**Powered walking exoskeleton for the legs**

**Who needs it**
Rehabilitation laboratories want a two-leg exoskeleton that lets a person with paraplegia stand up, walk on crutches and sit down. They run their own gait controllers, change wearers through the day, and rely on one technician for repairs.

**Wearer**
- Up to 80 kg, hips up to 350 mm wide
- Hip to knee 390 to 440 mm, knee to ankle 400 to 450 mm
- Lengths reset between wearers with hand tools, leaving the drives in place
- Worn over the wearer's own shoes

**Performance**
- Hip travel 20° back to 95° forward; knee 0 to 95°
- Hips and knees: 30 N m continuous, 50 N m briefly, 120°/s
- Knee torque readable in steps of 0.5 N m or finer
- Knee resistance variable while sitting down. It holds 25 N m without limit and 35 N m for 20 s, with the motor unloaded
- A limp foot must not drag its toe
- 2 hours on a 24 V supply carried on board, at a mean 110 W

**Safety**
- An attendant behind the wearer can stop both legs, even if one contact fails
- With no supply, a knee under 50 N m sinks at 15°/s or less
- Fingers can't reach into running drives

**Limits**
- Mass 20 kg
- Width 750 mm, for clinic doorways
- Indoors, 15 to 30 °C; dripping water must not stop it

**Business**
- 10 a year
- Build cost up to 25,000 dollars each
- Made by a small machine shop with one fitter; at most 500 dollars of tooling for any one part

The designer's answer:

**What the wearer puts on the joints**

The worst standing case is the whole wearer on one foot: 80 kg × 9.81 = 785 N, so each foot plate is designed for 800 N. The machine's own 22.8 kg bring it to 1,008 N. At hips and knees the brief asks for 50 N m. I size the structure for 60 N m, the limit I will set in the motor drivers. At the knee the brake can add 39 N m, so the leg boards must cap the sum at 60. Balance stays with the wearer and the crutches.

I drive only hips and knees. Driven ankles would put another 0.97 kg gearmotor at the end of each leg, and mass is already tight. A spring can hold up a limp foot.

**Getting the motors through a doorway**

The joint needs a brushed 24 V motor with a 42 mm planetary gearbox, 153 mm long with its encoder. The hip's middle lies 248 mm out: half the waist shell, spacer, frame arm, bracket and hanger make 206 + 17 + 8 + 6 + 11. A motor in line with the joint would reach 248 + 18 + 153 = 419 mm, or 838 mm over both sides. That fails the 750 mm limit. Motors in the backpack with cables down the legs would save width, but the cables need retensioning whenever a leg length changes. So each motor stands along its leg, 52 mm outboard, and drives the joint through a bevel pair. The widest point is then the hip housing's shelf, 656 mm over both sides.

The bevels also give 2:1. Torque is 0.18 N m × 150 × 2 × 0.67 = 36 N m, and speed is 7,000 / 300 = 23 rpm, or 140°/s. With 5% lost in the bevels, at 60 N m the gearbox gives 31.6 N m against its peak rating of 32; the 50 N m asked for takes 26.

The gears have 16 and 32 straight teeth of module 2. The shop can cut these with small end mills, while spiral teeth would need gear-cutting equipment. At the middle of the face the peak tooth force is 30 N m / 13.8 mm = 2.2 kN, so they are case-hardened 16MnCr5. That force must not reach the gearbox. At the hip, the pinion's hollow shaft runs in two angular contact bearings; at the knee, a needle bearing sits right under the pinion.

Each pivot is a 10 mm tongue in a 36 mm fork, on needle bearings of 17 × 30 × 13. The shaft is pressed into the tongue by an 18 mm hexagon, 0.03 mm tight, so reversing torque finds no play. Fork, tube socket and drive shelf are one 7075 milling, because the two gear axes must meet. An 8 mm pin, 24 mm from the pivot, stops the travel and takes 60 / 0.024 = 2.5 kN. At straight, the knee stops on a bridge across its fork instead.

Two printed clear resin halves close each gear pair. The mesh can be seen without opening them, and they need no mould.

**A knee that measures, yields and holds**

A strain-gauged shaft would read torque but pass every shock to the gearbox. I use a spring in series: two steel bodies, 69 mm across and 9 mm thick, bolted rim to rim. I aim for 230 N m/rad. One count of a 14-bit ring is then 2π / 16,384 × 230 × 2 = 0.18 N m at the knee. The 0.8 mm spiral slots are wire-eroded after hardening; that costs more than milling but leaves more steel in the arms. I estimate 380 MPa at peak torque, still to be tested.

For holding, a spring-applied friction brake would work without current, but it can't meter resistance while someone sits down. A magnetorheological brake can. It sits between spring and pinion, so its torque bypasses the motor. Eighteen turning discs give 36 working faces between radii of 22.1 and 27.3 mm. With 27 kPa in the fluid they hold 36 × (2π/3) × 27 kPa × (27.3³ − 22.1³) mm³ = 19 N m, or 39 at the knee. That takes 1.5 A. Continuous holding uses 0.85 A, which is 0.85² × 9.6 Ω = 7 W. The price is that the brake needs current to hold.

The machine has 70 discs, so 700 a year. They are laser-cut from electrical steel and ground, because a blanking die would break the tooling limit.

**Links, waist and feet**

Each link is a 6061 tube, 30 mm outside, over one of 24.9 mm, with cross holes every 10 mm. It sets 40 mm shorter to 30 mm longer by two cross bolts. The knee drive is clamped to the outer tube alone and stays whole. With the shank set 20 or 30 mm longer, the upper bolt moves to a hole 5 mm above the mount's middle.

Thigh and shank shells are printed in PA12, each fitting either leg; moulds for 20 of each a year can't be paid for. The waist shell is ABS bent hot over a form. It is 386 mm wide inside its foam and hangs in two rolled aluminium arms.

The foot plate is 7075, 262 × 109 × 6 mm plus a tab under the ankle upright, and pocketed underneath. I estimate 300 MPa and 7 mm of sag with 800 N under the ball, to be tested. At 1,008 N that is 380 MPa and 9 mm. Fatigue must be worked out, and the pockets made shallower if it governs. Two coil springs act 20 mm from the ankle pin, the heel's being stronger: (109 − 25) N × 20 mm = 1.7 N m lifts the toe.

A shoe that only rests on the plate would slip off in mid-step. So a 3 mm aluminium stop stands 44 mm above the plate behind the heel, and a 40 mm hook-and-loop strap crosses the instep between two anchors. All are screwed to the plate's edges, which leaves the insole whole.

**Supply, cables and building it**

A 24 V, 10 Ah pack lies low in a printed backpack. The top vents have a water-stopping membrane, the cover has louvres, and eaves shield the leg plugs. The stop button's two contacts work separately: one opens the motor supply, the other turns off the bridges and shorts the motors through relays. Shorted, a joint is damped by about 230 N m s/rad.

Each leg has one loom with a 24-way plug, running behind the tubes with a loop at each joint. Fully bent, the loops are tight, so the loom is a wearing part. Bending tests must show when to replace it.

Brakes, pivots and drives are built on the bench. Then the tubes join them, feet and shells follow, and the finished legs bolt to the waist. For greasing, each guard half comes off with one screw.

**Against the brief**

- Wearer: sizes met. Hip to knee sets from 380 to 450 mm, knee to ankle from 397 to 467 mm, and the waist has 386 mm. The 80 kg on one foot plate isn't shown until its fatigue is worked out and tested.
- Resetting lengths: met, two bolts a link.
- Own shoes: met for shoes up to 140 − 31 = 109 mm wide at the instep. The strap is drawn 80 − 2.5 = 77.5 mm above the insole, and lets out further. Its hold is to be tested.
- Travel: met; hip −25 to 110°, knee 0 to 110°.
- Torque and speed: met by calculation for one joint at a time, at 36 N m, 60 N m and 140°/s. Missed for all four at once without limit: a motor draws 6 A at its rating, and the controllers hold both legs together to a mean of 12 A. That limit, and each leg's own, count the pack's current, not the motors': held still at 30 N m, all four take only 4 × (5 A)² × 0.35 Ω = 35 W. At 120°/s they take 4 × 30 × 2.1 / 0.67 + 35 = 410 W, or 17 A, but a full sweep lasts about a second, so the mean spans several. An empty leg held straight out needs about 38 N m, slightly over the continuous rating. An 80 kg wearer's leg adds about 13 kg × 9.81 × 0.38 m = 48 N m, past the 60 N m limit, so the gait must lift legs with the knee bent.
- Torque reading: met at 0.18 N m a count for the motor's share; accuracy to be tested. Missed while the brake acts: its share bypasses the spring and is only inferred from the current. Strain gauges on the knee link must read the sum, with a second set to cancel the force across the knee: 100 N at the pivot, 25 mm below them, would pass for 2.5 N m. The 24-way plug is full, so they need a lead and socket of their own; accuracy to be tested.
- Knee resistance and holding: to be tested. The current sets the resistance. I expect 28 N m continuous and 39 N m for 20 s. A long hold warms the drum by about 19 K, and above 43 °C the controller withholds the higher torque. So the 35 N m is missed after a long hold in a room above 24 °C. Fins, still to be sized, must keep the drum's rise under 43 − 30 = 13 K with the spring covers fitted, and leave room for 20 s at 1.5² × 9.6 Ω = 22 W.
- Toe: 1.7 N m of lift; to be tested with shoes.
- Running time: 240 Wh / 110 W = 2.2 h with a new, full pack. The reserve is too small for an aged one; to be tested. A pack must be replaced once a full charge gives under 2 × 110 = 220 Wh.
- Stop: two separate contacts; to be tested.
- Loss of supply: 50 / 230 = 0.22 rad/s, or 12.5°/s, with cold windings and no friction. Windings 75 K warmer make it 16°/s, less what friction takes; to be tested hot. Nothing locks the hips, so trials need an overhead harness. So does every later walk, unless they show that the shorted hips let the trunk down gently.
- Fingers: met at the gears, where the widest gap is 1.5 mm. Missed at the knee's spring pack, which turns uncovered. Two printed halves between drum and motor must enclose it, closing against the tube, as only 52 − 34.5 − 15 = 2.5 mm lie between tube and pack. How they let out the leads of both read heads and the brake's thermistor is still to be worked out.
- Mass: missed. Waist and backpack 5.8 kg, legs 2 × 8.32 kg and wires 0.4 kg make 22.8 kg. The knee brakes and springs are the price of variable resistance and a measured drive torque. Will the buyer take about 23 kg, with the additions named here, or which function may go?
- Width: met, 656 mm standing and about 660 mm with the thighs raised.
- Dripping water: to be tested on the backpack. The legs' plugs aren't sealed and need drip covers.
- Room temperature: missed by the brake, as above; motors and electronics are to be tested at 30 °C.
- Tooling: the waist shell's form and the hexagon broaches must be priced against 500 dollars each.
- Cost: not costed; purchases and shop hours must be added up against 25,000 dollars. Milled bevels, laser-cut discs and printed shells, case and guards serve it.

One more weak spot: the stops are metal on metal. The controller must slow the knee below roughly 107°/s before a stop, or the gearbox passes its peak rating. Laboratories bring their own gait controllers, so the leg boards, which read the joint angles, enforce this. They also need a lower limit at the hips, still to be found, where no spring softens the stop.

The model below has no gauges on the knee link, no brake fins, no drip covers on the legs' plugs and no spring covers yet. It can't be released to wearers without the spring covers, the enforced speed and torque limits and, until trials clear the hips, the overhead harness.

design.py (build123d, millimetres) builds the pieces and their assembly, and ends with product, the parts list, where each made piece names the folder of its shop programs. Its other words: bodies: what moves as one, the first standing still; joins: how the copies of a body hold; joints: a tree, each at 0 in the pose drawn; stops: copies that meet at the end of a range; couples: gears, screws, belts and cables; springs: their two ends; order: each copy with the way it comes from, and how far; show: about six seconds of the product at work; carries: the load of its use; yearly: how many are made in a year; spec: the ratings, loads, sizes and flows of such a product; drives: what moves each axis; balances: it walks, flies, swims or balances; harnesses: wires and cables with their ends, holds and runs, cut to length. Part 1 of 4:

FILE: design.py
"""Lower limb walking exoskeleton: driven hips, knees with a series spring and a magnetorheological brake, sprung ankles."""
import functools
import math

from build123d import *


# ---------------------------------------------------------------- skeleton
# The left leg is described. In each of its frames x points outboard, y to the back and z up the link.
HIP_X = 248
HIP_LEAN, THIGH_LEAN, SHANK_LEAN = 1.5, 5.5, 4  # the legs close in toward the feet
HOUSING_DROP = 57  # from a pivot to the underside of its housing
THIGH_RUN = 336  # from the hip housing to the foot of the knee link's socket
KNEE_NECK = 27  # from there to the knee pivot
SHANK_RUN = 381  # from the knee pivot to the ankle fork
ANKLE_NECK = 56  # from there to the ankle pivot
ANKLE_Z = 100
HIP_RANGE, KNEE_RANGE, ANKLE_SWING = (-25, 110), (0, 110), 15

# ---------------------------------------------------------------- fasteners
PITCH = {3: 0.5, 4: 0.7, 5: 0.8, 6: 1}
CLEAR = {3: 3.4, 4: 4.5, 5: 5.5, 6: 6.6}
COUNTERBORE = {3: 6.2, 4: 8}
CAP_HEAD = {3: (5.5, 2.5), 4: (7, 3), 5: (8.5, 4), 6: (10, 5)}  # ISO 4762: head, key
LOW_KEY = {3: 2, 4: 2.5, 5: 3, 6: 4}  # ISO 7380 and ISO 10642: key
LEAD = 0.4  # lead-in chamfer of seats and spigots
HEX_GRIP = 0.03  # interference across the flats of a pressed hexagon; each shaft is milled to suit its hub, as measured after hardening

# ---------------------------------------------------------------- tubes and their sockets
OUTER_D, OUTER_BORE, OUTER_L = 30, 25, 202  # reamed H7
INNER_D, INNER_BORE, INNER_L = 24.9, 20, 252  # ground; a link can be set 40 shorter to 30 longer, for wearers of 1.55 to 1.85 m
TUBE_HOLE, TUBE_PITCH, TUBE_EDGE = 4.3, 10, 6  # ISO 273 fine, for M4
SOCKET_PLAY = 0.1
SPIGOT_L, SPIGOT_WALL, SPIGOT_BOLTS = 22, 4.5, (7, 17)
THIGH_ADAPTER = dict(side=38, length=36, tube=OUTER_D, floor=8, bolts=(14, 24), kink=THIGH_LEAN - HIP_LEAN)
ANKLE_ADAPTER = dict(side=32, length=38, tube=INNER_D, floor=5, bolts=(21, 31), kink=SHANK_LEAN)
SOCKET_CORNER = 7
KNEE_SOCKET, KNEE_SOCKET_L, KNEE_SOCKET_FLOOR, KNEE_SOCKET_BOLTS = 32, 40, 6, (22, 32)
HOUSING_SOCKET = 23

# ---------------------------------------------------------------- pivot of hip and knee
FORK_W, FORK_D, CHEEK_R, FORK_SLOT, FORK_FLOOR = 36, 38, 23, 12, 31
TONGUE_T, TONGUE_R = 10, 18
HEX, GEAR_HEX, STUB_HEX = 18, 15, 13  # across the flats: in the tongue, in the large gear, and in pinion and spring
JOINT_BEARING, BRAKE_BEARING, PINION_BEARING = (17, 30, 13), (15, 28, 7), (20, 32, 7)  # NA4903, 6902, 71804
JOINT_SEAT, BRAKE_SEAT, PINION_SEAT = [size[1] - 0.02 for size in (JOINT_BEARING, BRAKE_BEARING, PINION_BEARING)]  # N7
JOINT_JOURNAL, PINION_JOURNAL = JOINT_BEARING[0] + 0.02, PINION_BEARING[0] + 0.01  # n5, k5
THRUST_WASHER, END_PLAY = (17.2, 29.5, 1), 0.05  # the play is that of each side
CAP_D, CAP_T, CAP_BORE, CAP_CIRCLE = 44, 3, 24, 19
STOP_ARM, STOP_PIN, STOP_LUG_R = 24, 8, 28
BRIDGE_SIZE, BRIDGE_ARCH, BRIDGE_FACE, BRIDGE_SCREW = (34, 20, 5), 14, 10, (12, 18)
SHAFT_ENDS, GRUB_X = (-24, 37.5), -21.3
SENSOR_MOUNT_L, SENSOR_BORE, SENSOR_WALL, SENSOR_COVER_D, SENSOR_COVER_L, SENSOR_WINDOW = 12, 19, 2, 48, 14, 12
HANGER_Y, HANGER_Z, HANGER_PAD = (-20, 32), (34, 80), 11
HANGER_SCREWS = [(y, z) for y in (-11, 22) for z in (44, 70)]

# ---------------------------------------------------------------- bevel pair, about the apex of its cones
MODULE, PINION_TEETH, GEAR_TEETH, FACE_WIDTH, PRESSURE_ANGLE = 2, 16, 32, 10, 20
TOOTH_SHIFT, TOOTH_THINNING = 0.38, 0.1
ADDENDUM, DEDENDUM, FLANK_DEPTH = 0.85, 1.05, 0.9  # in modules, before the shift
DRIVE_X = 52  # from the tube's axis to the motor's
PINION_BACK, PINION_FACE, GEAR_FACE = -34, -24, -14
STUB_D, STUB_TOP, PINION_SHIM_T = 14.8, -24.3, 1

# ---------------------------------------------------------------- clear guard of a bevel pair, about the pivot
GUARD_WALL, GUARD_SEAM = 2, 0.3
GUARD_GEAR_ROOM = ((0, 30), (34, 30), (34, 38), (18, 45.5), (0, 45.5))  # (radius, x)
GUARD_PINION_ROOM = ((0, -39.5), (20.4, -39.5), (20.4, -31), (13, -18.5), (0, -18.5))  # (radius, z); it laps the sleeve, above the drive's screws
GUARD_HUB_HOLE = 33
GUARD_FOOT, GUARD_EAR, GUARD_SCREW = (21, 12), (13, 3), (13, -33.5)  # length and depth; height and thickness; x and z on the fork

# ---------------------------------------------------------------- drives, at their heights under the pivot
SHELF_TOP, HIP_SHELF_R, KNEE_SHELF_R, SLEEVE_D = -44, 29, 32, 40
DRIVE_CIRCLE, DRIVE_SCREWS = 24.5, (-105, -35, 35, 105)
SLEEVE_RIM = (42, 2)
HIP_BEARINGS = (-42, -56)  # undersides
MOTOR_FLANGE_T = 5
GEARBOX, MOTOR, ENCODER = (42, 64), (40, 71), (30, 18, 27)  # diameter, length; the encoder's tab
GEARBOX_PILOT, GEARBOX_CIRCLE, GEARBOX_SHOULDER = 24, 17.5, 3  # face of a 42 mm planetary gearbox
GEARBOX_SHAFT_D, GEARBOX_SHAFT, GEARBOX_KEY = 12, 22, (4, 18, 2.5)  # its key: DIN 6885 4 x 4 x 18
HIP_TAB, KNEE_TAB = 135, 90  # where the motors' sockets point
KNEE_MOTOR_Z, MOTOR_BRACKET_T = -158, 10
MOTOR_SADDLE, MOTOR_SADDLE_DROP, MOTOR_RIB = (10, 19), 32, (27, 14)
MOTOR_CLAMP_SCREWS, MOTOR_DOWEL = [(y, z) for y in (-18.5, 18.5) for z in (-165, -185)], (4, 10, -175)  # beside the tubes

# ---------------------------------------------------------------- MR brake
DRUM_D, SIDE_PLATE_T, SIDE_RIM_T, CASING_L, CASING_CIRCLE = 72, 10, 2, 29, 33.3
CASING_BORE, CASING_LAND, CASING_LAND_L, SIDE_HUB_D = 58, 61, 4.5, 34
CAVITY_L, CORE_GAP, CORE_D, COIL_BORE, COIL_L = 23, 0.3, 36, 24, 15
WINDING_L = COIL_L - 2 * 0.2  # 16 layers of up to 37 turns; polyimide tape and resin part them from the groove's cheeks
DISCS, DISC_T, SPACER_T = 18, 0.3, 0.7  # inner and outer ones are ground in one load, so that their pitches agree
DISC_SHEET, SPACER_SHEET, STACK_RING_L = 0.5, 0.8, 1.5
# At 1.5 A the brake holds 20 N m, and twice that at the knee. The core limits the flux, so the discs are many and thin.
DISC_R1, DISC_R2, DISC_GAP = 22.1, 27.3, 0.3
COIL_SLEEVE_D, SPLINES, SPLINE_R, SPLINE_DEPTH = 41, 6, 3.2, 1.2
LIP_SEAL, SEAL_GAP = (17, 25, 4), 1
NEEDLE_TOP = -34.4  # of an HK1512
WIPER = (14.8, 20.8, 0.5)
BEARING_NIP = 0.15  # the 6902 stands proud, so the retainer springs onto the narrowest one too
NEEDLE_BEARING_BORE = 15  # shaft diameter, inside the needles
NEEDLE_BEARING_OD = 21  # outside diameter, once pressed in
NEEDLE_BEARING_L = 12  # width
NEEDLE_BEARING_NEEDLE = 2  # needle diameter
NEEDLE_BEARING_N = 20  # needles
NEEDLE_BEARING_WALL = 1.0  # cup wall
THERMISTOR = (3.6, 14, 0.5)
ROTOR_SHIM, BEARING_RETAINER, CORE_REBATE = (15, 21, 0.5), (25, 58, 2), (34, 1)  # the shim is to DIN 988
CASING_RIM_L, CASING_WAIST = 7, 64
FILL_PORT_R = 20.4
BRUSHES = ((64, -49.7), (90, -53.3))  # angle and height
CONTACT_RING = (19, 22, 3)
COIL_EXIT, WIRE_WAY, WIRE_SLOPE, COIL_LEAD = (10.5, -74.5), 2.5, 40, 0.8

# ---------------------------------------------------------------- series spring
PACK_TOP, SPRING_D, SPRING_T, SPRING_GAP = -117, 69, 9, 2
SPRING_RIM, SPRING_CIRCLE = 55, 31
SPRING_PIN_D = 3  # nominal diameter: that of the drilled hole
SPRING_PIN_L = 20  # length
SPRING_PIN_WALL = 0.6  # wall thickness
SPRING_PIN_CHAMFER = 0.6  # length of the tapered ends
SPRING_PIN_SLOT = 0.36  # slot width, fitted
# The pack has 230 N m/rad. Its arms are widest where they bend most; past the gearbox's peak torque the slots shut and stop the wind-up.
# It gives sideways too, and so is the coupling between the gearbox on the tube and the brake on the housing.
SPIRAL_SLOT, SPIRAL_EYE = 0.8, 2.5  # a slot ends in a round eye at each root
SPIRAL_START, SPIRAL_HEADING = (-4.5, -12.5), -53
SPIRAL_RUNS = ((6.4, 81), (19.7, 64), (14.6, 111), (25.1, 56), (21.5, 129), (31, 90))  # a slot's middle line, from the hub outward: (radius, angle)
SPACER_RELIEF = (12, 25, 35)  # diameter, and the radius and angle at which it lies: it keeps the spacer off the arms' outer roots
CODE_RING, READ_HEAD, READ_HEAD_SCREW = (22, 29, 4), (12, 22, 5), (22, 5.5)
SH_SOCKET = (4.3, 2.6, 3.1)  # width, depth and height of the mouth for a JST SH 3 plug

# ---------------------------------------------------------------- ankle and foot
ANKLE_W, ANKLE_D, ANKLE_SLOT, ANKLE_BOSS_R, ANKLE_SHOULDER, ANKLE_ROOF = 34, 58, 13, 13, 24, 16
ANKLE_PIN, ANKLE_BUSH, ANKLE_TONGUE, ANKLE_ROOM = 14, (16, 8, 22, 1), (18, 11), (19, 36)  # on the plate's edge, 68 N m press the tongue's bore with 90 MPa
ANKLE_SPRING_Y, ANKLE_SPRING_SEAT, ANKLE_SPRING_POCKET = 20, 12.4, 15.5
SEAT_T, SEAT_SPIGOT = 1.5, (8, 5)
ANKLE_SPRING = dict(wire=1.4, outer=12, active_coils=12, free_length=45, fitted_length=36)
HEEL_SPRING = dict(ANKLE_SPRING, wire=1.8, free_length=49)  # it lifts the toe with 1.7 N m, so a limp, shod foot stays above level
CRADLE_W, CRADLE_DROP = 28, 24
UPRIGHT_T, UPRIGHT_WEB, UPRIGHT_TOP, UPRIGHT_FOOT, UPRIGHT_FLANGE = 12, 8, (-18, 22), (-16, 46), (22, 9)
UPRIGHT_HOLES = ((6, -44), (8, -66))
FOOT_SCREWS = [(x, y) for x in (0, -18) for y in (-8, 38)]
FOOT_X, FOOT_Y, FOOT_CORNER = (-140, -31), (-196, 66), 20
TREAD_T, FOOT_T, FILM_T, INSOLE_T = 1.5, 6, 0.5, 2
FOOT_POCKET, FOOT_POCKET_PITCH = (22, 27, 4.5), (25, 30)  # under the tread
FOOT_POCKET_ROWS = (4, 4, 4, 1, 1, 1, 2, 3)  # from the toe; the way from the ball to the upright is left solid
FILM_TAIL = (-21, 53, 2.2)
HEEL_STOP, HEEL_SCREWS = (60, 50, 3), (-22, 0, 22)
INSTEP_Y, INSTEP_ANCHOR, INSTEP_SCREWS = -88, (40, 24, 4), (-9, 9)
INSTEP_LAND, INSTEP_RISE, INSTEP_CORNER, INSTEP_REACH = 17, 31, (20, 45), 70  # the strap's screws lie so high above the plate's underside, and its bend so far above them

# ---------------------------------------------------------------- leg shells; half widths at two heights, side outline as (y, z)
THIGH_SHELL = dict(x=-107, half=((-84, 84), (-248, 70)), back=-2, corner=48, front=-30, rib=(-99, -222), straps=(-84, -208), mount=-169, web=20, wall=3.5,
                   top=((-30, -83), (-5, -74), (25, -68), (52, -68), (75, -76), (95, -81)), bottom=((95, -206), (62, -209), (42, -219), (18, -240), (-5, -249), (-30, -250)),
                   vents=(-100, -176), hoops=(-122, 5))
SHANK_SHELL = dict(x=-96, half=((-65, 66.5), (-316, 49)), back=-4, corner=34, front=-22, rib=(-80, -218), straps=(-65, -276), mount=-165, web=28, wall=3,
                   top=((-22, -63), (-10, -54), (5, -51), (20, -62), (34, -94), (52, -113), (75, -117)), bottom=((75, -365), (40, -364), (15, -360), (-8, -352), (-22, -340)),
                   vents=(-148, -190), hoops=(-139, 4))
RIB_Y, RIB_W, RIB_PITCH, RIB_FLOOR, VENT_PITCH = 13, 32, 15, 5, 24
HOOP_W, HOOP_H, HOOP_PITCH = 7, 11, 20  # ribs round the back
SHELL_SCREWS = [k * RIB_PITCH for k in range(-2, 3)]
STRAP_W, STRAP_T, STRAP_END, STRAP_LAND, STRAP_BOW, STRAP_REACH = 40, 2, -4, 9, 28, 50
STRAP_CLAMP, STRAP_SCREWS = (12, STRAP_W, 2), (-11, 11)
THIGH_MOUNT_D, SHANK_MOUNT_D, THIGH_MOUNT_L, SHANK_MOUNT_L, SADDLE_TIP = 38, 44, 80, 89, 8
SADDLE_FOOT = 6  # it carries the whole width of the ladder rib
SADDLE_BOLTS = (-25, 25)

# ---------------------------------------------------------------- shin plate and its hinge, about the middle of the shank mount
HINGE_X, HINGE_Y, LOCK_Y, HINGE_PIN, HINGE_PIN_L, LOCK_PIN_GRIP = -12, -31.5, -57.5, 5, 80, 90
LEAF_T, LEAF_H, LEAF_END, LEAF_WINDOW, LEAF_SCREW_Z = 10, 70, -64, 36, 26.5
LEAF_SCREW_Y, SHIN_STEP = -38, 10
SHIN_START, SHIN_ANGLE, SHIN_FLAT, SHIN_R, SHIN_ARC = (-27, -52), 18, 24, 160, 31
SHIN_T, SHIN_H, SHIN_PAD_T, SHIN_PAD_H, SHIN_CLAMP = 6, 56, 6, 62, (22, 42, 2)  # the knee's peak torque bends the plate with 75 MPa
SHIN_SCREWS = ((14, -12), (14, 12))

# ---------------------------------------------------------------- waist, from the height of the hips
BRACKET_T = 6
BRACKET_OUTLINE = ((-20, 34), (42, 34), (42, 100), (76, 100), (76, 160), (-28, 160), (-28, 100), (-20, 92))
ARM_Z, ARM_T, ARM_H, ARM_R, ARM_FRONT, ARM_END = 130, 8, 50, 70, 23, 15
ARM_SIDE_SCREWS, DEPTH_STEP = ((32, -16), (32, 16), (62, -16), (62, 16), (48, 0)), 12
ARM_BACK_SCREWS = [(x, z) for x in (55, 95) for z in (-15, 15)]
WAIST_SIDE_SCREWS, WAIST_BACK_SCREWS = ((77, -12), (77, 12)), ((28, -12), (28, 12))
WAIST_HALF, WAIST_FRONT, WAIST_BACK, WAIST_T = 206, 18, 170, 4
WAIST_CORNER, WAIST_CROWN = (60, 65), 300
WAIST_Z, WAIST_TAB, WAIST_EYE = (37, 63, 178, 195), (86, 52, 220), (39, 204, 21)
BELT_Z, BELT_H, BELT_T, BELT_END, BELT_CORNER, BELT_REACH = 123, 105, 3, 50, (80, 60), 42
BELT_CLAMP, BELT_SCREWS = (14, BELT_H, 3), (-42, -14, 14, 42)
WAIST_WASHER, WAIST_LINER_T = (18, 44, 3), 6
LOOM_CLIP = (35, 57)  # on the side bracket
ARM_TIE, UPRIGHT_TIE = (45, -14), (19.5, -52)  # holes for cable ties: degrees into the bend and height; y and z

# ---------------------------------------------------------------- backpack, seen from behind, from the front of its chassis
COVER_SIZE, CASE_SIZE, CASE_LOW, CASE_STEP = (262, 320, 30), (248, 254, 76), 57, 38
PACK_DROP, PACK_WALL, CHASSIS_T, GASKET_T, GASKET_GAP = 76, 2, 1.5, 2, 1.4
CHASSIS_BREAK = 0.3  # its rim lies open to the hand; the clinch nuts' holes stay sharp
BACK_PLATE, BACK_PLATE_Y = (220, 6), (117, 246)
CLAMP_X, CLAMP_SIZE, CLAMP_LIP, CLAMP_NOTCH = (-90, 0, 90), (22, 12, 10), 6, 2
CASE_SCREWS = [(x, y) for x in (-116, 116) for y in (65, 303)]
COVER_SCREWS = [(x, y) for x in (-102, 102) for y in (74, 250)]
CASE_HOLES = ((93, 81), (66, 73), (-27, 79), (-97, 72))
CASE_TOP_HOLES = ((-80, -52), (80, -52))
CASE_VENT_Z, MEMBRANE = -14, (208, 22, 0.3)
LOUVRE, LOUVRES, LOUVRE_PITCH, LOUVRE_WALL, LOUVRES_AT = (36, 3), (3, 6), (40, 6), 4.6, ((0, 35), (0, 200))
PLUG_WINDOW, PLUG_EAVE, PLUG_SEAL, PLUG_MOUTH, PLUG_Z = (48, 21), 6, (58, 27, 3), (37, 10.5), 13.5
POD_AT, POD_SIZE = (-74, 294), (100, 46, 47)
POD_SCREWS = [(x, y) for x in (-44, 44) for y in (-17, 17)]
STOP_BUTTON_X, MAIN_SWITCH_X, SWITCH_Z, CHARGE_SOCKET = -1, 28, 24, (-28, 0)
LEG_BOARD, LEG_BOARD_AT, POWER_BOARD, POWER_BOARD_AT = (80, 120), (87, 157), (130, 70), (0, 275)
BOARD_T, BOARD_EDGE, STANDOFF_L = 1.6, 5, 8
FEED_PLUG_X, PEG_EDGE, PEG_SPANS = 12, 4.6, (28.7, 7.7)
BATTERY, BATTERY_AT, BATTERY_PAD_T, CRADLE_WALL = (134, 70, 58), (0, 102), 1, 3  # the pack with its pad
CRADLE_SCREWS = [(x, y) for x in (-79, 79) for y in (-22, 22)]
COMPUTER, COMPUTER_AT, COMPUTER_EAR = (100, 70, 30), (-15, 215), 42
IMU, IMU_AT, IMU_EAR = (26, 24, 12), (8, 292), 16
DUMP_RESISTOR, DUMP_TAG, DUMP_RESISTOR_AT, DUMP_SCREWS = (16, 50, 15), 10, (-82, 255), ((-10.7, 19.85), (10.7, -19.85))  # the 50 W aluminium case
GROMMETS = ((108, 280), (82, 232))
RUBBER_GROMMET_HOLE = 16  # hole in the panel
RUBBER_GROMMET_T = 1.5  # panel thickness
RUBBER_GROMMET_BORE = 12  # bore, for the cable
RUBBER_GROMMET_OD = 21  # flange diameter
RUBBER_GROMMET_F = 2  # flange thickness, each side
RUBBER_GROMMET_H = 5.5  # height over all
RUBBER_GROMMET_SKIN = 0  # skin that closes the bore at the outer face, 0 if open

# ---------------------------------------------------------------- sizes that follow
OUT, BACK, UP = Vector(1, 0, 0), Vector(0, 1, 0), Vector(0, 0, 1)
IN, FRONT, DOWN = -OUT, -BACK, -UP
BASE = (Align.CENTER, Align.CENTER, Align.MIN)


def sin(angle):
    return math.sin(math.radians(angle))


def cos(angle):
    return math.cos(math.radians(angle))


HIP_Z = ANKLE_Z + ANKLE_NECK + (SHANK_RUN + KNEE_NECK) * cos(SHANK_LEAN) + THIGH_RUN * cos(THIGH_LEAN) + HOUSING_DROP * cos(HIP_LEAN)
WAIST = Pos(0, 0, HIP_Z)
PELVIS = WAIST * Pos(HIP_X, 0, 0)
HIP = PELVIS * Rot(0, HIP_LEAN, 0)
THIGH = HIP * Pos(0, 0, -HOUSING_DROP) * Rot(0, THIGH_LEAN - HIP_LEAN, 0)
KNEE = THIGH * Pos(0, 0, -THIGH_RUN) * Rot(0, SHANK_LEAN - THIGH_LEAN, 0) * Pos(0, 0, -KNEE_NECK)
ANKLE = KNEE * Pos(0, 0, -SHANK_RUN) * Rot(0, -SHANK_LEAN, 0) * Pos(0, 0, -ANKLE_NECK)
HIP_DRIVE, KNEE_DRIVE = HIP * Pos(DRIVE_X, 0, 0), KNEE * Pos(DRIVE_X, 0, 0)
GATE = KNEE * Pos(0, 0, SHANK_SHELL["mount"])
SHIN = Plane(SHIN_START, (-cos(SHIN_ANGLE), -sin(SHIN_ANGLE), 0), DOWN)
PACK = WAIST * Plane((0, WAIST_BACK + ARM_T + BACK_PLATE[1] + CASE_SIZE[2], -PACK_DROP), IN, BACK).location
ARM_X = HIP_X - HANGER_PAD - BRACKET_T - ARM_T  # inner face of a frame arm
BRAKE_Z = -HOUSING_DROP - SIDE_PLATE_T - CASING_L / 2  # middle of the disc stack
BRAKE_LOW = BRAKE_Z - CASING_L / 2 - SIDE_PLATE_T
BRAKE_BEARING_Z = BRAKE_LOW - BEARING_NIP
RETAINER_Z = BRAKE_BEARING_Z - BEARING_RETAINER[2]
STACK_L = DISCS * SPACER_T + (DISCS - 1) * DISC_T
PACK_LOW = PACK_TOP - 2 * SPRING_T - SPRING_GAP
BEARING_X = TONGUE_T / 2 + THRUST_WASHER[2]  # inner faces of a pivot's bearings
GEAR_BACK = BEARING_X + JOINT_BEARING[2] - DRIVE_X
CONE_LENGTH = MODULE / 2 * math.hypot(PINION_TEETH, GEAR_TEETH)
SOLE_Z = TREAD_T + FOOT_T - ANKLE_Z  # top of the foot plate
INSTEP_HALF = (FOOT_X[1] - FOOT_X[0]) / 2 + INSTEP_ANCHOR[2]
INSTEP = ANKLE * Plane((sum(FOOT_X) / 2, INSTEP_Y, SOLE_Z - FOOT_T + INSTEP_LAND), OUT, BACK).location  # its front is up
ANKLE_PIN_L = ANKLE_W + 2 * ANKLE_BUSH[3] + 0.3
ANKLE_SPRING_Z = ANKLE_SPRING["fitted_length"] / 2  # the ends lie as far above the pivot as below, so a spring bows evenly and is not sheared


# ================================================================ features
def ring(radius, angles, z=0, x=0):
    """Points on a bolt circle about z."""
    return [(x + radius * cos(a), radius * sin(a), z) for a in angles]


def cap_screws(x):
    """The three screws round a pivot."""
    return [(x, CAP_CIRCLE * sin(a), CAP_CIRCLE * cos(a)) for a in (0, 120, 240)]


def side_view(x):
    """Sketch plane with coordinates (y, z); it is extruded outboard."""
    return Plane.YZ.offset(x)


def front_view(y):
    """Sketch plane with coordinates (x, z); it is extruded to the front."""
    return Plane.XZ.offset(-y)


def corners(sketch, *points):
    return [sketch.vertices().sort_by_distance(p)[0] for p in points]


def turn(profile):
    """Revolves a half section of (radius, z) about z."""
    revolve(Face(Wire.make_polygon([(r, 0, z) for r, z in profile])), Axis.Z)


def bush(bore, outside, low, high, lead=0):
    """Half section of a plain ring, with chamfers outside."""
    r, big = bore / 2, outside / 2
    skin = [(big - lead, low), (big, low + lead), (big, high - lead), (big - lead, high)] if lead else [(big, low), (big, high)]
    return [(r, low), *skin, (r, high)]


def sink(points, into, profile):
    tool = Solid.revolve(Face(Wire.make_polygon([(r, 0, z) for r, z in profile])), 360, Axis.Z)
    add([Plane(p, z_dir=into).location * tool for p in points], mode=Mode.SUBTRACT)


def holes(points, into, d, depth, lead=0, point=False):
    """Round holes from these points; lead: a chamfer or countersink at the mouth; point: they end in the drill's cone."""
    mouth = [(d / 2 + lead, 0), (d / 2, lead)] if lead else [(d / 2, 0)]
    sink(points, into, [(0, 0), *mouth, (d / 2, depth), (0, depth + 0.3 * d * point)])


def countersunk(points, into, m, depth):
    """For ISO 10642 heads."""
    holes(points, into, CLEAR[m], depth, lead=(2.24 * m - CLEAR[m]) / 2)


def tapped(points, into, m, depth, drilled=None):
    """Blind threads, drilled three pitches deeper."""
    core, drilled = m - PITCH[m], drilled or depth + 3 * PITCH[m]
    sink(points, into, [(0, 0), (m / 2, 0), (m / 2, depth), (core / 2, depth), (core / 2, drilled), (0, drilled + 0.3 * core)])


def keyway_top(bore, key):
    """DIN 6885: from the axis to the back of a hub's keyway."""
    return bore / 2 - key[2] + key[0] + 0.3


def keyway(bore, key, low, high):
    with Locations((0, 0, low)):
        Box(keyway_top(bore, key), key[0], high - low, align=(Align.MIN, Align.CENTER, Align.MIN), mode=Mode.SUBTRACT)


def hexagon(flats, low, high):
    """Mills six flats, to be pressed into a broached hexagon."""
    with BuildSketch(Plane.XY.offset(low)) as waste:
        Circle(flats)
        RegularPolygon((flats + HEX_GRIP) / 2, 6, major_radius=False, mode=Mode.SUBTRACT)
    extrude(waste.sketch, high - low, mode=Mode.SUBTRACT)


def hexagon_hole(flats, low, high):
    with BuildSketch(Plane.XY.offset(low)) as hole:
        RegularPolygon(flats / 2, 6, major_radius=False)
    extrude(hole.sketch, high - low, mode=Mode.SUBTRACT)


def band(start, heading, runs, thickness, height):
    """A strip on edge, centred on z = 0. Its inner face follows the runs: a length, or (radius, angle) to the left."""
    point, inner, outer = Vector(*start), [], []
    for run in runs:
        if isinstance(run, tuple):
            radius, angle = run
            centre = point + Vector(-sin(heading), cos(heading)) * radius
            spokes = [Vector(sin(a), -cos(a)) for a in (heading, heading + angle / 2, heading + angle)]
            inner.append(Edge.make_three_point_arc(*[centre + s * radius for s in spokes]))
            outer.append(Edge.make_three_point_arc(*[centre + s * (radius + thickness) for s in spokes]))
            heading += angle
        else:
            step, aside = Vector(cos(heading), sin(heading)) * run, Vector(sin(heading), -cos(heading)) * thickness
            inner.append(Edge.make_line(point, point + step))
            outer.append(Edge.make_line(point + aside, point + step + aside))
        point = inner[-1] @ 1
    ends = [Edge.make_line(inner[0] @ 0, outer[0] @ 0), Edge.make_line(inner[-1] @ 1, outer[-1] @ 1)]
    extrude(Face(Wire(inner + outer + ends)), height / 2, both=True)


def turned(profile):
    with BuildPart() as piece:
        turn(profile)
    return piece.part


# ================================================================ tubes and sockets
def tube_rows(length, shift=0):
    return range(TUBE_EDGE + shift, length - TUBE_EDGE + 1, TUBE_PITCH)


def tube(d, bore, length):
    with BuildPart() as piece:
        turn(bush(bore, d, -length, 0))
        holes([(0, -d / 2, -z) for z in tube_rows(length)], BACK, TUBE_HOLE, d)
        holes([(-d / 2, 0, -z) for z in tube_rows(length, TUBE_PITCH // 2)], OUT, TUBE_HOLE, d)
    return piece.part


def make_outer_tube():
    return tube(OUTER_D, OUTER_BORE, OUTER_L)


def make_inner_tube():
    return tube(INNER_D, INNER_BORE, INNER_L)


def adapter(side, length, tube, floor, bolts, kink):
    """A socket for a tube, under a spigot that stands at a small angle to it."""
    shoulder = Plane(Rot(0, -kink, 0))
    with BuildPart() as piece:
        with BuildSketch(Plane.XY.offset(-length)):
            RectangleRounded(side, side, SOCKET_CORNER)
        extrude(amount=length + 3)
        split(bisect_by=shoulder, keep=Keep.BOTTOM)
        with Locations(shoulder):
            Cylinder(tube / 2, SPIGOT_L, align=BASE)
        chamfer(piece.edges().sort_by(Axis.Z)[-1], LEAD)
        holes([(0, 0, -length)], UP, tube + SOCKET_PLAY, length - floor, LEAD)
        holes([shoulder.z_dir * SPIGOT_L], -shoulder.z_dir, tube - 2 * SPIGOT_WALL, SPIGOT_L + floor + 2)
        holes([(0, -side / 2, -z) for z in bolts] + [shoulder.z_dir * z + FRONT * side / 2 for z in SPIGOT_BOLTS], BACK, TUBE_HOLE, side)
        holes([(-side / 2, 0, -z) for z in bolts], OUT, 4, side)  # tapped on both sides, for either leg: the outer set screws take up the tube's play
    return piece.part


def make_thigh_adapter():
    return adapter(**THIGH_ADAPTER)


def make_ankle_adapter():
    return adapter(**ANKLE_ADAPTER)


# ================================================================ pivots of hip and knee
def bridge_screws(y):
    return [(x, y, BRIDGE_SCREW[1]) for x in (-BRIDGE_SCREW[0], BRIDGE_SCREW[0])]


def guard_screw(way, proud=0):
    """On the front or the back of a fork."""
    return [(GUARD_SCREW[0], way.Y * (FORK_D / 2 + proud), GUARD_SCREW[1])]


def stop_lugs(forward, backward):
    """The end of a tongue. The fork's stop pin swings so far each way, and there lies in the hollow of a lug."""
    hollow = STOP_ARM - TONGUE_R
    short = math.degrees((hollow - STOP_PIN / 2) / STOP_ARM)
    with BuildSketch() as end:
        Circle(STOP_LUG_R)
        SlotArc(CenterArc((0, 0), STOP_ARM, short - 90 - forward, forward + backward - 2 * short), 2 * hollow, mode=Mode.SUBTRACT)
        fillet(corners(end, *ring(STOP_LUG_R, (-90 - forward, backward - 90))), 1.5)
    return end.sketch


@functools.cache
def housing(knee):
    """Fork, tube socket and the shelf that carries the drive, in one piece, so that the gear axes meet."""
    half, shelf_r = FORK_W / 2, KNEE_SHELF_R if knee else HIP_SHELF_R
    with BuildPart() as piece:
        with BuildSketch(side_view(-half)) as cheek:
            Circle(CHEEK_R)
            Rectangle(FORK_D, HOUSING_DROP, align=(Align.CENTER, Align.MAX))
            fillet(corners(cheek, (-FORK_D / 2, -13), (FORK_D / 2, -13)), 8)
            if knee:
                Rectangle(CHEEK_R, CHEEK_R, align=(Align.MAX, Align.MIN))  # seat of the stop bridge
        extrude(amount=FORK_W)
        with BuildSketch(Plane.XY.offset(-HOUSING_DROP)) as shelf:
            Rectangle(DRIVE_X, FORK_D, align=(Align.MIN, Align.CENTER))
            with Locations((DRIVE_X, 0)):
                Circle(shelf_r)
            fillet(corners(shelf, (28, -FORK_D / 2), (28, FORK_D / 2)), 10)
        extrude(amount=HOUSING_DROP + SHELF_TOP)
        with BuildSketch(front_view(0)):
            RectangleRounded(FORK_SLOT, 2 * FORK_FLOOR, 5.5)
        extrude(amount=CHEEK_R + 1, both=True, mode=Mode.SUBTRACT)
        for way in (IN, OUT):
            holes([way * -half], way, JOINT_SEAT, half, LEAD)
        holes(cap_screws(-half), OUT, 3, FORK_W)
        holes([(-half, 0, -STOP_ARM)], OUT, STOP_PIN, FORK_W)
        holes([(0, 0, -HOUSING_DROP)], UP, OUTER_D + SOCKET_PLAY, HOUSING_SOCKET, LEAD)
        holes([(0, -FORK_D / 2, z - HOUSING_DROP) for z in SPIGOT_BOLTS], BACK, TUBE_HOLE, FORK_D)
        holes([(-half, 0, z - HOUSING_DROP) for z in SPIGOT_BOLTS], OUT, 4, half)
        holes([(DRIVE_X, 0, -HOUSING_DROP)], UP, SLEEVE_D, HOUSING_DROP + SHELF_TOP, LEAD)
        holes(ring(DRIVE_CIRCLE, DRIVE_SCREWS, SHELF_TOP, DRIVE_X), DOWN, CLEAR[4], HOUSING_DROP + SHELF_TOP)
        for way in (FRONT, BACK):
            tapped(guard_screw(way), -way, 3, 6)
        if knee:
            tapped(bridge_screws(-CHEEK_R), BACK, 4, 12.5)
            for angle, z in BRUSHES:
                holes([(DRIVE_X, 0, z)], (cos(angle), sin(angle), 0), CLEAR[5], shelf_r + 1)
        else:
            holes([(DRIVE_X, 0, -HOUSING_DROP)], UP, SLEEVE_RIM[0] + 0.3, SLEEVE_RIM[1])
    return piece.part


def make_hip_housing():
    return housing(False)


def other_hand(left):
    with BuildPart() as piece:
        mirror(left, about=Plane.YZ)
    return piece.part


def make_left_knee_housing():
    return housing(True)


def make_right_knee_housing():
    return other_hand(housing(True))


@functools.cache
def make_left_hip_hanger():
    (front, back), (low, top) = HANGER_Y, HANGER_Z
    seat = Plane(Rot(0, -HIP_LEAN, 0) * side_view(-HANGER_PAD).location)  # upright, against the side bracket
    lugs = stop_lugs(HIP_RANGE[1], -HIP_RANGE[0])
    with BuildPart() as piece:
        with BuildSketch(side_view(-TONGUE_T / 2)) as blade:
            add(lugs)
            Polygon((0, 0), (STOP_LUG_R, 0), (back, low), (back, top), (front, top), (front, TONGUE_R), align=None)
            fillet(corners(blade, (back, top), (front, top)), 4)
            fillet(corners(blade, (front, TONGUE_R)), 5.5)
        extrude(amount=TONGUE_T)
        with BuildSketch(side_view(-TONGUE_T / 2)) as pad:
            Polygon((front, low), (back, low), (back, top), (front, top), align=None)
            fillet(corners(pad, (back, top), (front, top)), 4)
        extrude(amount=-HANGER_PAD)
        split(bisect_by=seat)
        with BuildSketch(side_view(TONGUE_T / 2)):
            with Locations(((front + back) / 2, 48)):
                RectangleRounded(18, 50, 6)
        extrude(amount=-5, mode=Mode.SUBTRACT)
        with BuildSketch(side_view(0)):
            RegularPolygon(HEX / 2, 6, major_radius=False)
        extrude(amount=TONGUE_T, both=True, mode=Mode.SUBTRACT)
        holes([seat.from_local_coords(p) for p in HANGER_SCREWS], seat.z_dir, 6, 2 * TONGUE_T)
    return piece.part


def make_right_hip_hanger():
    return other_hand(make_left_hip_hanger())


@functools.cache
def make_left_knee_link():
    socket = Plane(Pos(0, 0, KNEE_NECK) * Rot(0, THIGH_LEAN - SHANK_LEAN, 0))
    half, lugs = KNEE_SOCKET / 2, stop_lugs(*KNEE_RANGE)
    with BuildPart() as piece:
        with BuildSketch(socket.offset(KNEE_SOCKET_L)):
            RectangleRounded(KNEE_SOCKET, KNEE_SOCKET, SOCKET_CORNER)
        extrude(amount=-KNEE_SOCKET_L - 1)
        split(bisect_by=Plane.XY.offset(KNEE_NECK))
        with BuildSketch(side_view(0)) as tongue:
            add(lugs)
            Rectangle(STOP_LUG_R, 2 * STOP_LUG_R, align=(Align.MAX, Align.CENTER), mode=Mode.SUBTRACT)  # the front meets the stop bridge instead
            Circle(TONGUE_R)
            Polygon((0, 0), (half, TONGUE_R), (half, KNEE_NECK), (-half, KNEE_NECK), (-TONGUE_R, CHEEK_R + 0.5), (-TONGUE_R, 0), align=None)
            fillet(corners(tongue, (half, CHEEK_R)), 3.2)
            RegularPolygon(HEX / 2, 6, major_radius=False, mode=Mode.SUBTRACT)
        extrude(amount=TONGUE_T / 2, both=True)
        holes([socket.from_local_coords((0, 0, KNEE_SOCKET_L))], -socket.z_dir, INNER_D + SOCKET_PLAY, KNEE_SOCKET_L - KNEE_SOCKET_FLOOR, LEAD)
        holes([socket.from_local_coords((0, -half, z)) for z in KNEE_SOCKET_BOLTS], BACK, TUBE_HOLE, KNEE_SOCKET)
        holes([socket.from_local_coords((-half, 0, z)) for z in KNEE_SOCKET_BOLTS], socket.x_dir, 4, KNEE_SOCKET)
    return piece.part


def make_right_knee_link():
    return other_hand(make_left_knee_link())


def joint_shaft_section():
    (low, high), journal, collar, seat = SHAFT_ENDS, JOINT_JOURNAL / 2, TONGUE_T / 2, DRIVE_X + GEAR_BACK
    r = JOINT_BEARING[0] / 2 - 0.1  # the bearing passes over the gear's hexagon
    return [(0, low), (journal - LEAD, low), (journal, low + LEAD), (journal, -collar), (10.2, -collar), (10.2, collar - 0.8), (journal, collar),
            (journal, seat), (r, seat), (r, high - 1.2), (r - 1.2, high), (0, high)]


def make_joint_shaft():
    r = JOINT_BEARING[0] / 2
    with BuildPart() as piece:
        turn(joint_shaft_section())
        hexagon(HEX, -TONGUE_T / 2, TONGUE_T / 2)
        hexagon(GEAR_HEX, DRIVE_X + GEAR_BACK, SHAFT_ENDS[1])
        tapped([(0, 0, SHAFT_ENDS[1])], DOWN, 5, 12)
        holes([(0, 0, SHAFT_ENDS[0])], UP, 6.1, 10, point=True)  # for the potentiometer's shaft
        holes([(r, 0, GRUB_X)], IN, 3, r - 2)
    return piece.part


GEAR_RETAINER = bush(CLEAR[5], 26, 0, 3, LEAD)
CAP_RECESS = BEARING_X + JOINT_BEARING[2] + END_PLAY - FORK_W / 2


def cap_section(length, bore):
    """A cap whose recess takes the end of a bearing's outer ring; z = 0 lies on the fork."""
    r, recess = CAP_D / 2, JOINT_BEARING[1] / 2 + 0.05
    return [(CAP_BORE / 2, CAP_RECESS), (recess, CAP_RECESS), (recess, 0), (r, 0), (r, length - LEAD), (r - LEAD, length), *bore]


BEARING_CAP = cap_section(CAP_T, [(CAP_BORE / 2, CAP_T)])
SENSOR_MOUNT = cap_section(SENSOR_MOUNT_L, [(4.1, SENSOR_MOUNT_L), (4.1, SENSOR_MOUNT_L - SENSOR_WALL), (SENSOR_BORE / 2, SENSOR_MOUNT_L - SENSOR_WALL),
                                            (SENSOR_BORE / 2, CAP_RECESS + 0.4), (CAP_BORE / 2, CAP_RECESS + 0.4)])  # the step keeps the inner ring from walking off
SENSOR_COVER = [(15, 0), (SENSOR_COVER_D / 2, 0), (SENSOR_COVER_D / 2, SENSOR_COVER_L - 0.8), (SENSOR_COVER_D / 2 - 0.8, SENSOR_COVER_L),
                (0, SENSOR_COVER_L), (0, SENSOR_COVER_L - SENSOR_WALL), (15, SENSOR_COVER_L - SENSOR_WALL)]


def make_thrust_washer():
    return turned(bush(*THRUST_WASHER[:2], 0, THRUST_WASHER[2]))


def make_gear_retainer():
    return turned(GEAR_RETAINER)


def make_bearing_cap():
    with BuildPart() as piece:
        turn(BEARING_CAP)
        holes(ring(CAP_CIRCLE, (0, 120, 240)), UP, CLEAR[3], CAP_T)
    return piece.part


def make_sensor_mount():
    with BuildPart() as piece:
        turn(SENSOR_MOUNT)
        holes(ring(CAP_CIRCLE, (0, 120, 240)), UP, CLEAR[3], SENSOR_MOUNT_L)
        holes([(0, -CAP_D / 2, -GRUB_X - FORK_W / 2)], BACK, 2.8, CAP_D)  # a key reaches the shaft's set screw
    return piece.part


def make_sensor_cover():
    with BuildPart() as piece:
        turn(SENSOR_COVER)
        Box(SENSOR_WINDOW, SENSOR_COVER_D + 2, 10, align=BASE, mode=Mode.SUBTRACT)  # the plug goes in at the rear window, on either leg
        holes(ring(CAP_CIRCLE, (0, 120, 240)), UP, CLEAR[3], SENSOR_COVER_L)
        holes(ring(CAP_CIRCLE, (0, 120, 240), SENSOR_COVER_L), DOWN, COUNTERBORE[3], 3)
    return piece.part


def make_stop_bridge():
    """About the knee's pivot. Its nose reaches into the fork, and meets the link when the leg is straight."""
    width, height, thickness = BRIDGE_SIZE
    with BuildPart() as piece:
        with BuildSketch(front_view(-CHEEK_R)):
            with Locations((0, CHEEK_R)):
                RectangleRounded(width, height, 1.5, align=(Align.CENTER, Align.MAX))
            with Locations((0, CHEEK_R - height)):
                Circle(BRIDGE_ARCH / 2, mode=Mode.SUBTRACT)
        extrude(amount=thickness)
        with Locations((0, -CHEEK_R, CHEEK_R)):
            Box(TONGUE_T, CHEEK_R - TONGUE_R, BRIDGE_FACE, align=(Align.CENTER, Align.MIN, Align.MAX))
        holes(bridge_screws(-CHEEK_R), FRONT, CLEAR[4], thickness)
    return piece.part


# ================================================================ bevel gears
def cone_angle(teeth):
    return math.degrees(math.asin(MODULE * teeth / 2 / CONE_LENGTH))


def tooth_shift(teeth):
    return TOOTH_SHIFT if teeth == PINION_TEETH else -TOOTH_SHIFT


def cone_point(teeth, height, along):
    """(radius, z) of a point that lies so high above the pitch cone at the heel, taken toward the apex."""
    a, k = cone_angle(teeth), along / CONE_LENGTH
    return k * (CONE_LENGTH * sin(a) + height * cos(a)), k * (height * sin(a) - CONE_LENGTH * cos(a))


def tooth_gap(teeth):
    """Flank, root and flank of a gap at the heel: arcs on the involute of the back cone; x across, y above the pitch cone."""
    shift, pitch_r, alpha = tooth_shift(teeth), MODULE * teeth / 2 / cos(cone_angle(teeth)), math.radians(PRESSURE_ANGLE)
    flank = []
    for height in (ADDENDUM + 0.15, 0, -FLANK_DEPTH):
        r = pitch_r + (height + shift) * MODULE
        roll = math.acos(pitch_r * math.cos(alpha) / r)
        half = (MODULE * (math.pi / 4 - shift * math.tan(alpha)) + TOOTH_THINNING / 2) / pitch_r + math.tan(roll) - roll - math.tan(alpha) + alpha
        flank.append((r * math.sin(half), r * math.cos(half) - pitch_r))
    other = [(-x, y) for x, y in flank[::-1]]
    return [Edge.make_three_point_arc(*points) for points in (flank, (flank[2], (0, (shift - DEDENDUM) * MODULE), other[0]), other)]


def bevel_blank(teeth, bore, face, back, hub):
    tip, root, toe = (tooth_shift(teeth) + ADDENDUM) * MODULE, (tooth_shift(teeth) - DEDENDUM) * MODULE, CONE_LENGTH - FACE_WIDTH
    a, r = cone_angle(teeth), bore / 2
    front, heel = cone_point(teeth, tip, toe), cone_point(teeth, root - 2, CONE_LENGTH)
    return [(r, back + LEAD), (r + LEAD, back), *hub, (hub[-1][0], heel[1]), heel, cone_point(teeth, tip, CONE_LENGTH), front,
            (front[0] - (front[1] - face) * cos(a) / sin(a), face), (r, face)]


def gear_blank():
    return bevel_blank(GEAR_TEETH, GEAR_HEX, GEAR_FACE, GEAR_BACK, [(10.4, GEAR_BACK), (11.7, GEAR_BACK + 1.3), (11.7, GEAR_BACK + 4.5), (15, GEAR_BACK + 4.5)])


def pinion_blank():
    return bevel_blank(PINION_TEETH, STUB_HEX, PINION_FACE, PINION_BACK, [(9.5, PINION_BACK)])


def bevel(teeth, blank, flats):
    a, edges = cone_angle(teeth), tooth_gap(teeth)
    way = Vector(sin(a), 0, -cos(a))
    heel = Plane(way * CONE_LENGTH, BACK, way) * Wire([*edges, Edge.make_line(edges[2] @ 1, edges[0] @ 0)])
    gap = Solid.make_loft([heel.scale(k, about=(0, 0, 0)) for k in (0.6, 1.05)], ruled=True)
    with BuildPart() as piece:
        turn(blank)
        with PolarLocations(0, teeth, 180 / teeth * (teeth == PINION_TEETH)):
            add(gap, mode=Mode.SUBTRACT)
        hexagon_hole(flats, PINION_BACK, 0)
    return piece.part


def make_bevel_gear():
    return bevel(GEAR_TEETH, gear_blank(), GEAR_HEX)


def make_bevel_pinion():
    return bevel(PINION_TEETH, pinion_blank(), STUB_HEX)

@functools.cache
def make_gear_guard_half():
    """Two halves shut a bevel pair in. Each stands on the shelf and against the fork's cheek, so its one screw can't turn it"""
    rooms = [Rot(0, 90, 0) * turned(GUARD_GEAR_ROOM), Pos(DRIVE_X, 0, 0) * turned(GUARD_PINION_ROOM)]
    skins = [offset(room, GUARD_WALL) for room in rooms]
    (collar, hem), (ear_h, ear_t), (x, z), cheek = GUARD_PINION_ROOM[1], GUARD_EAR, GUARD_SCREW, FORK_W / 2
    with BuildPart() as piece:
        add(skins)
        split(bisect_by=Plane.XY.offset(hem))
        split(bisect_by=front_view(GUARD_SEAM / 2), keep=Keep.BOTTOM)
        with BuildSketch(Plane.XY.offset(SHELF_TOP)) as foot:
            with Locations((cheek, FORK_D / 2 + ear_t)):
                Rectangle(*GUARD_FOOT, align=(Align.MIN, Align.MAX))
            chamfer(corners(foot, (cheek, 0)), 1)
        extrude(amount=z + ear_h / 2 - SHELF_TOP)
        with BuildSketch(front_view(FORK_D / 2 + ear_t)):
            with Locations(GUARD_SCREW):
                Circle(ear_h / 2)
                Rectangle(cheek - x + ear_h / 2, ear_h, align=(Align.MIN, Align.CENTER))
        extrude(amount=ear_t)
        add(rooms, mode=Mode.SUBTRACT)
        holes([(DRIVE_X, 0, SHELF_TOP)], UP, 2 * collar, hem - SHELF_TOP)
        holes([(cheek, 0, 0)], OUT, GUARD_HUB_HOLE, GUARD_GEAR_ROOM[0][1] - cheek)
        holes(guard_screw(BACK), BACK, CLEAR[3] + 0.2, ear_t)
    return piece.part


def make_mirrored_gear_guard_half():
    half = make_gear_guard_half()
    with BuildPart() as piece:
        mirror(half, about=Plane.XZ)
    return piece.part


# ================================================================ hip drive
HIP_SHOULDER = HIP_BEARINGS[0] + PINION_BEARING[2]
HIP_MOTOR_Z = -HOUSING_DROP - MOTOR_FLANGE_T
HIP_SHAFT_LOW = HIP_MOTOR_Z + GEARBOX_SHOULDER + 0.5
KEYWAY_RELIEF = (16.2, HIP_SHAFT_LOW + GEARBOX_KEY[1], HIP_SHAFT_LOW + GEARBOX_KEY[1] + 2)  # the broach runs out in this groove
HIP_SHAFT_FLOOR = KEYWAY_RELIEF[2] + 0.4
STUB = [(STUB_D / 2, STUB_TOP - 0.7), (STUB_HEX / 2 - 0.3, STUB_TOP), (0, STUB_TOP)]
PINION_SHAFT = [(0, HIP_SHAFT_FLOOR), (GEARBOX_SHAFT_D / 2, HIP_SHAFT_FLOOR), *bush(GEARBOX_SHAFT_D, *KEYWAY_RELIEF)[::-1],
                (GEARBOX_SHAFT_D / 2, HIP_SHAFT_LOW + LEAD), (GEARBOX_SHAFT_D / 2 + LEAD, HIP_SHAFT_LOW),
                (11.5, HIP_SHAFT_LOW), (11.5, HIP_BEARINGS[1]), (PINION_JOURNAL / 2, HIP_BEARINGS[1]), (PINION_JOURNAL / 2, HIP_SHOULDER - LEAD),
                (PINION_JOURNAL / 2 - LEAD, HIP_SHOULDER), (STUB_D / 2, HIP_SHOULDER), *STUB]
PINION_SHIM = bush(STUB_D + 0.2, 23, PINION_BACK - PINION_SHIM_T, PINION_BACK)
SLEEVE_R = SLEEVE_D / 2 - 0.02
PINION_SLEEVE = [(PINION_SEAT / 2 + LEAD, -HOUSING_DROP), (SLEEVE_RIM[0] / 2, -HOUSING_DROP), (SLEEVE_RIM[0] / 2, SLEEVE_RIM[1] - HOUSING_DROP),
                 (SLEEVE_R, SLEEVE_RIM[1] - HOUSING_DROP), (SLEEVE_R, HIP_SHOULDER - 1), (SLEEVE_R - 1, HIP_SHOULDER), (PINION_SEAT / 2 + LEAD, HIP_SHOULDER),
                 (PINION_SEAT / 2, HIP_SHOULDER - LEAD), (PINION_SEAT / 2, HIP_BEARINGS[0]), (14, HIP_BEARINGS[0]), (14, HIP_BEARINGS[1] + PINION_BEARING[2]),
                 (PINION_SEAT / 2, HIP_BEARINGS[1] + PINION_BEARING[2]), (PINION_SEAT / 2, LEAD - HOUSING_DROP)]


def make_pinion_shaft():
    with BuildPart() as piece:
        turn(PINION_SHAFT)
        keyway(GEARBOX_SHAFT_D, GEARBOX_KEY, HIP_SHAFT_LOW, KEYWAY_RELIEF[1] + 1)
        hexagon(STUB_HEX, HIP_SHOULDER, STUB_TOP)
        holes([(0, 0, STUB_TOP)], DOWN, 5, STUB_TOP - HIP_SHAFT_FLOOR)
    return piece.part


def make_pinion_shim():
    return turned(PINION_SHIM)


def make_pinion_sleeve():
    return turned(PINION_SLEEVE)


def make_motor_flange():
    with BuildPart() as piece:
        turn(bush(GEARBOX_PILOT, 2 * HIP_SHELF_R - 1, 0, MOTOR_FLANGE_T))
        countersunk(ring(GEARBOX_CIRCLE, range(0, 360, 90), MOTOR_FLANGE_T), DOWN, 4, MOTOR_FLANGE_T)
        holes(ring(DRIVE_CIRCLE, DRIVE_SCREWS), UP, 4, MOTOR_FLANGE_T)
    return piece.part


# ================================================================ MR brake
BRAKE_SHAFT_LOW = PACK_TOP - SPRING_T + 0.5
CORE_L = CAVITY_L - 2 * CORE_GAP
SEAL_TRACKS = (BRAKE_BEARING_Z + BRAKE_BEARING[2] + ROTOR_SHIM[2], -HOUSING_DROP - BRAKE_BEARING[2])  # their outer ends
CARRIER_SEAT = (LIP_SEAL[0] / 2 - 0.3, SEAL_TRACKS[1] + 2)  # radius and height of the shoulder on which the ring carrier stands
WIRE_WAY_UP = Vector(-cos(WIRE_SLOPE), 0, sin(WIRE_SLOPE))


def on_wire_way(x):
    return x, COIL_EXIT[1] + (COIL_EXIT[0] - x) * sin(WIRE_SLOPE) / cos(WIRE_SLOPE)


def brake_shaft_section():
    r, stub, track, low = BRAKE_BEARING[0] / 2, STUB_D / 2, LIP_SEAL[0] / 2, BRAKE_SHAFT_LOW
    foot, head, rebate = BRAKE_Z - CORE_L / 2, BRAKE_Z + CORE_L / 2, CORE_REBATE[0] / 2
    return [(0, low), (STUB_HEX / 2 - 0.3, low), (stub, low + 0.7), (stub, BRAKE_LOW + 0.3), (r, BRAKE_LOW + 0.3), (r, SEAL_TRACKS[0]), (track - 0.3, SEAL_TRACKS[0]),
            (track, SEAL_TRACKS[0] + 1), (track, foot), (rebate, foot), (rebate, foot + CORE_REBATE[1]), (CORE_D / 2, foot + CORE_REBATE[1]), (CORE_D / 2, head), (track, head),
            (track, SEAL_TRACKS[1]), CARRIER_SEAT, (r, CARRIER_SEAT[1]), (r, PINION_BACK), (stub, PINION_BACK), *STUB]


COIL = bush(COIL_BORE, CORE_D, BRAKE_Z - COIL_L / 2, BRAKE_Z + COIL_L / 2)


def make_brake_shaft():
    """The iron core, with the coil's groove. The leads go down a slot in its cheek, and up one straight hole that passes under the seal."""
    groove, (x, z) = turned(COIL), on_wire_way(COIL_BORE / 2 + 2)
    with BuildPart() as piece:
        turn(brake_shaft_section())
        add(groove, mode=Mode.SUBTRACT)
        hexagon(STUB_HEX, PINION_BACK, STUB_TOP)
        hexagon(STUB_HEX, BRAKE_SHAFT_LOW, BRAKE_LOW + 0.3)
        tapped([(0, 0, STUB_TOP)], DOWN, 5, 10)
        tapped([(0, 0, BRAKE_SHAFT_LOW)], UP, 5, 10)
        holes([(COIL_EXIT[0], 0, COIL_EXIT[1])], OUT, 3, CORE_D / 2)
        holes([(x, 0, z)], WIRE_WAY_UP, WIRE_WAY, CORE_D)
    return piece.part


SLEEVE_STEP = (SPACER_T - DISC_T - STACK_L) / 2  # the inner discs stand on it
COIL_SLEEVE = [(CORE_REBATE[0] / 2 + 0.1, -CORE_L / 2), (CORE_D / 2 + 1, -CORE_L / 2), (DISC_R1 - DISC_GAP, 1 - CORE_L / 2), (DISC_R1 - DISC_GAP, SLEEVE_STEP),
               (COIL_SLEEVE_D / 2, SLEEVE_STEP), (COIL_SLEEVE_D / 2, CORE_L / 2 - 1), (COIL_SLEEVE_D / 2 - 1, CORE_L / 2),  # both bevels open the way from the fill ports
               (CORE_D / 2 + 0.33, CORE_L / 2), (CORE_D / 2 + 0.03, CORE_L / 2 - 0.3),
               (CORE_D / 2 + 0.03, CORE_REBATE[1] - CORE_L / 2), (CORE_REBATE[0] / 2 + 0.1, CORE_REBATE[1] - CORE_L / 2)]  # this lip seats in the core's rebate
INNER_SPLINE, OUTER_SPLINE = COIL_SLEEVE_D / 2 - SPLINE_DEPTH + SPLINE_R, CASING_BORE / 2 + SPLINE_DEPTH - SPLINE_R
DISC_PLAY = 0.12


def make_coil_sleeve():
    with BuildPart() as piece:
        turn(COIL_SLEEVE)
        with BuildSketch(Plane.XY.offset(SLEEVE_STEP)):
            with PolarLocations(INNER_SPLINE, SPLINES):
                Circle(SPLINE_R)
        extrude(amount=CORE_L, mode=Mode.SUBTRACT)
    return piece.part


def make_inner_disc():
    with BuildPart() as piece:
        with BuildSketch():
            Circle(DISC_R2)
            Circle(COIL_SLEEVE_D / 2 + DISC_PLAY, mode=Mode.SUBTRACT)
            with PolarLocations(INNER_SPLINE, SPLINES):
                Circle(SPLINE_R - DISC_PLAY)
        extrude(amount=DISC_T)
    return piece.part


def make_outer_disc():
    with BuildPart() as piece:
        with BuildSketch():
            Circle(CASING_BORE / 2 - DISC_PLAY)
            Circle(DISC_R1, mode=Mode.SUBTRACT)
            with PolarLocations(OUTER_SPLINE, SPLINES):
                Circle(SPLINE_R - DISC_PLAY)
        extrude(amount=DISC_T)
    return piece.part


def make_inner_disc_spacer():
    return turned(bush(COIL_SLEEVE_D + 2 * DISC_PLAY, 2 * (DISC_R1 - DISC_GAP), 0, SPACER_T))


STACK_RING = bush(COIL_SLEEVE_D - 0.06, 2 * (DISC_R1 - DISC_GAP), 0, STACK_RING_L)


def make_stack_ring():
    """Pressed down the coil sleeve, with retaining compound, until it clamps the inner discs."""
    return turned(STACK_RING)


def make_outer_disc_spacer():
    return turned(bush(2 * (DISC_R2 + DISC_GAP), CASING_BORE - 2 * DISC_PLAY, 0, SPACER_T))


def casing_section():
    end = [(CASING_BORE / 2, CASING_L / 2 - CASING_LAND_L), (CASING_LAND / 2, CASING_L / 2 - CASING_LAND_L), (CASING_LAND / 2, CASING_L / 2 - 0.8),
           (CASING_LAND / 2 + LEAD, CASING_L / 2), (DRUM_D / 2, CASING_L / 2)]
    return [(r, -z) for r, z in end] + end[::-1]


def make_brake_casing():
    with BuildPart() as piece:
        turn(casing_section())
        with PolarLocations(OUTER_SPLINE, SPLINES):
            Cylinder(SPLINE_R, CASING_L, mode=Mode.SUBTRACT)
        with PolarLocations(CASING_WAIST / 2, 4, 45):  # flats between the rims and the ribs that hold the screws
            Box(DRUM_D, DRUM_D, CASING_L - 2 * CASING_RIM_L, align=(Align.MIN, Align.CENTER, Align.CENTER), mode=Mode.SUBTRACT)
        for way in (UP, DOWN):
            tapped(ring(CASING_CIRCLE, range(0, 360, 90), -way.Z * CASING_L / 2), way, 3, 7)
    return piece.part
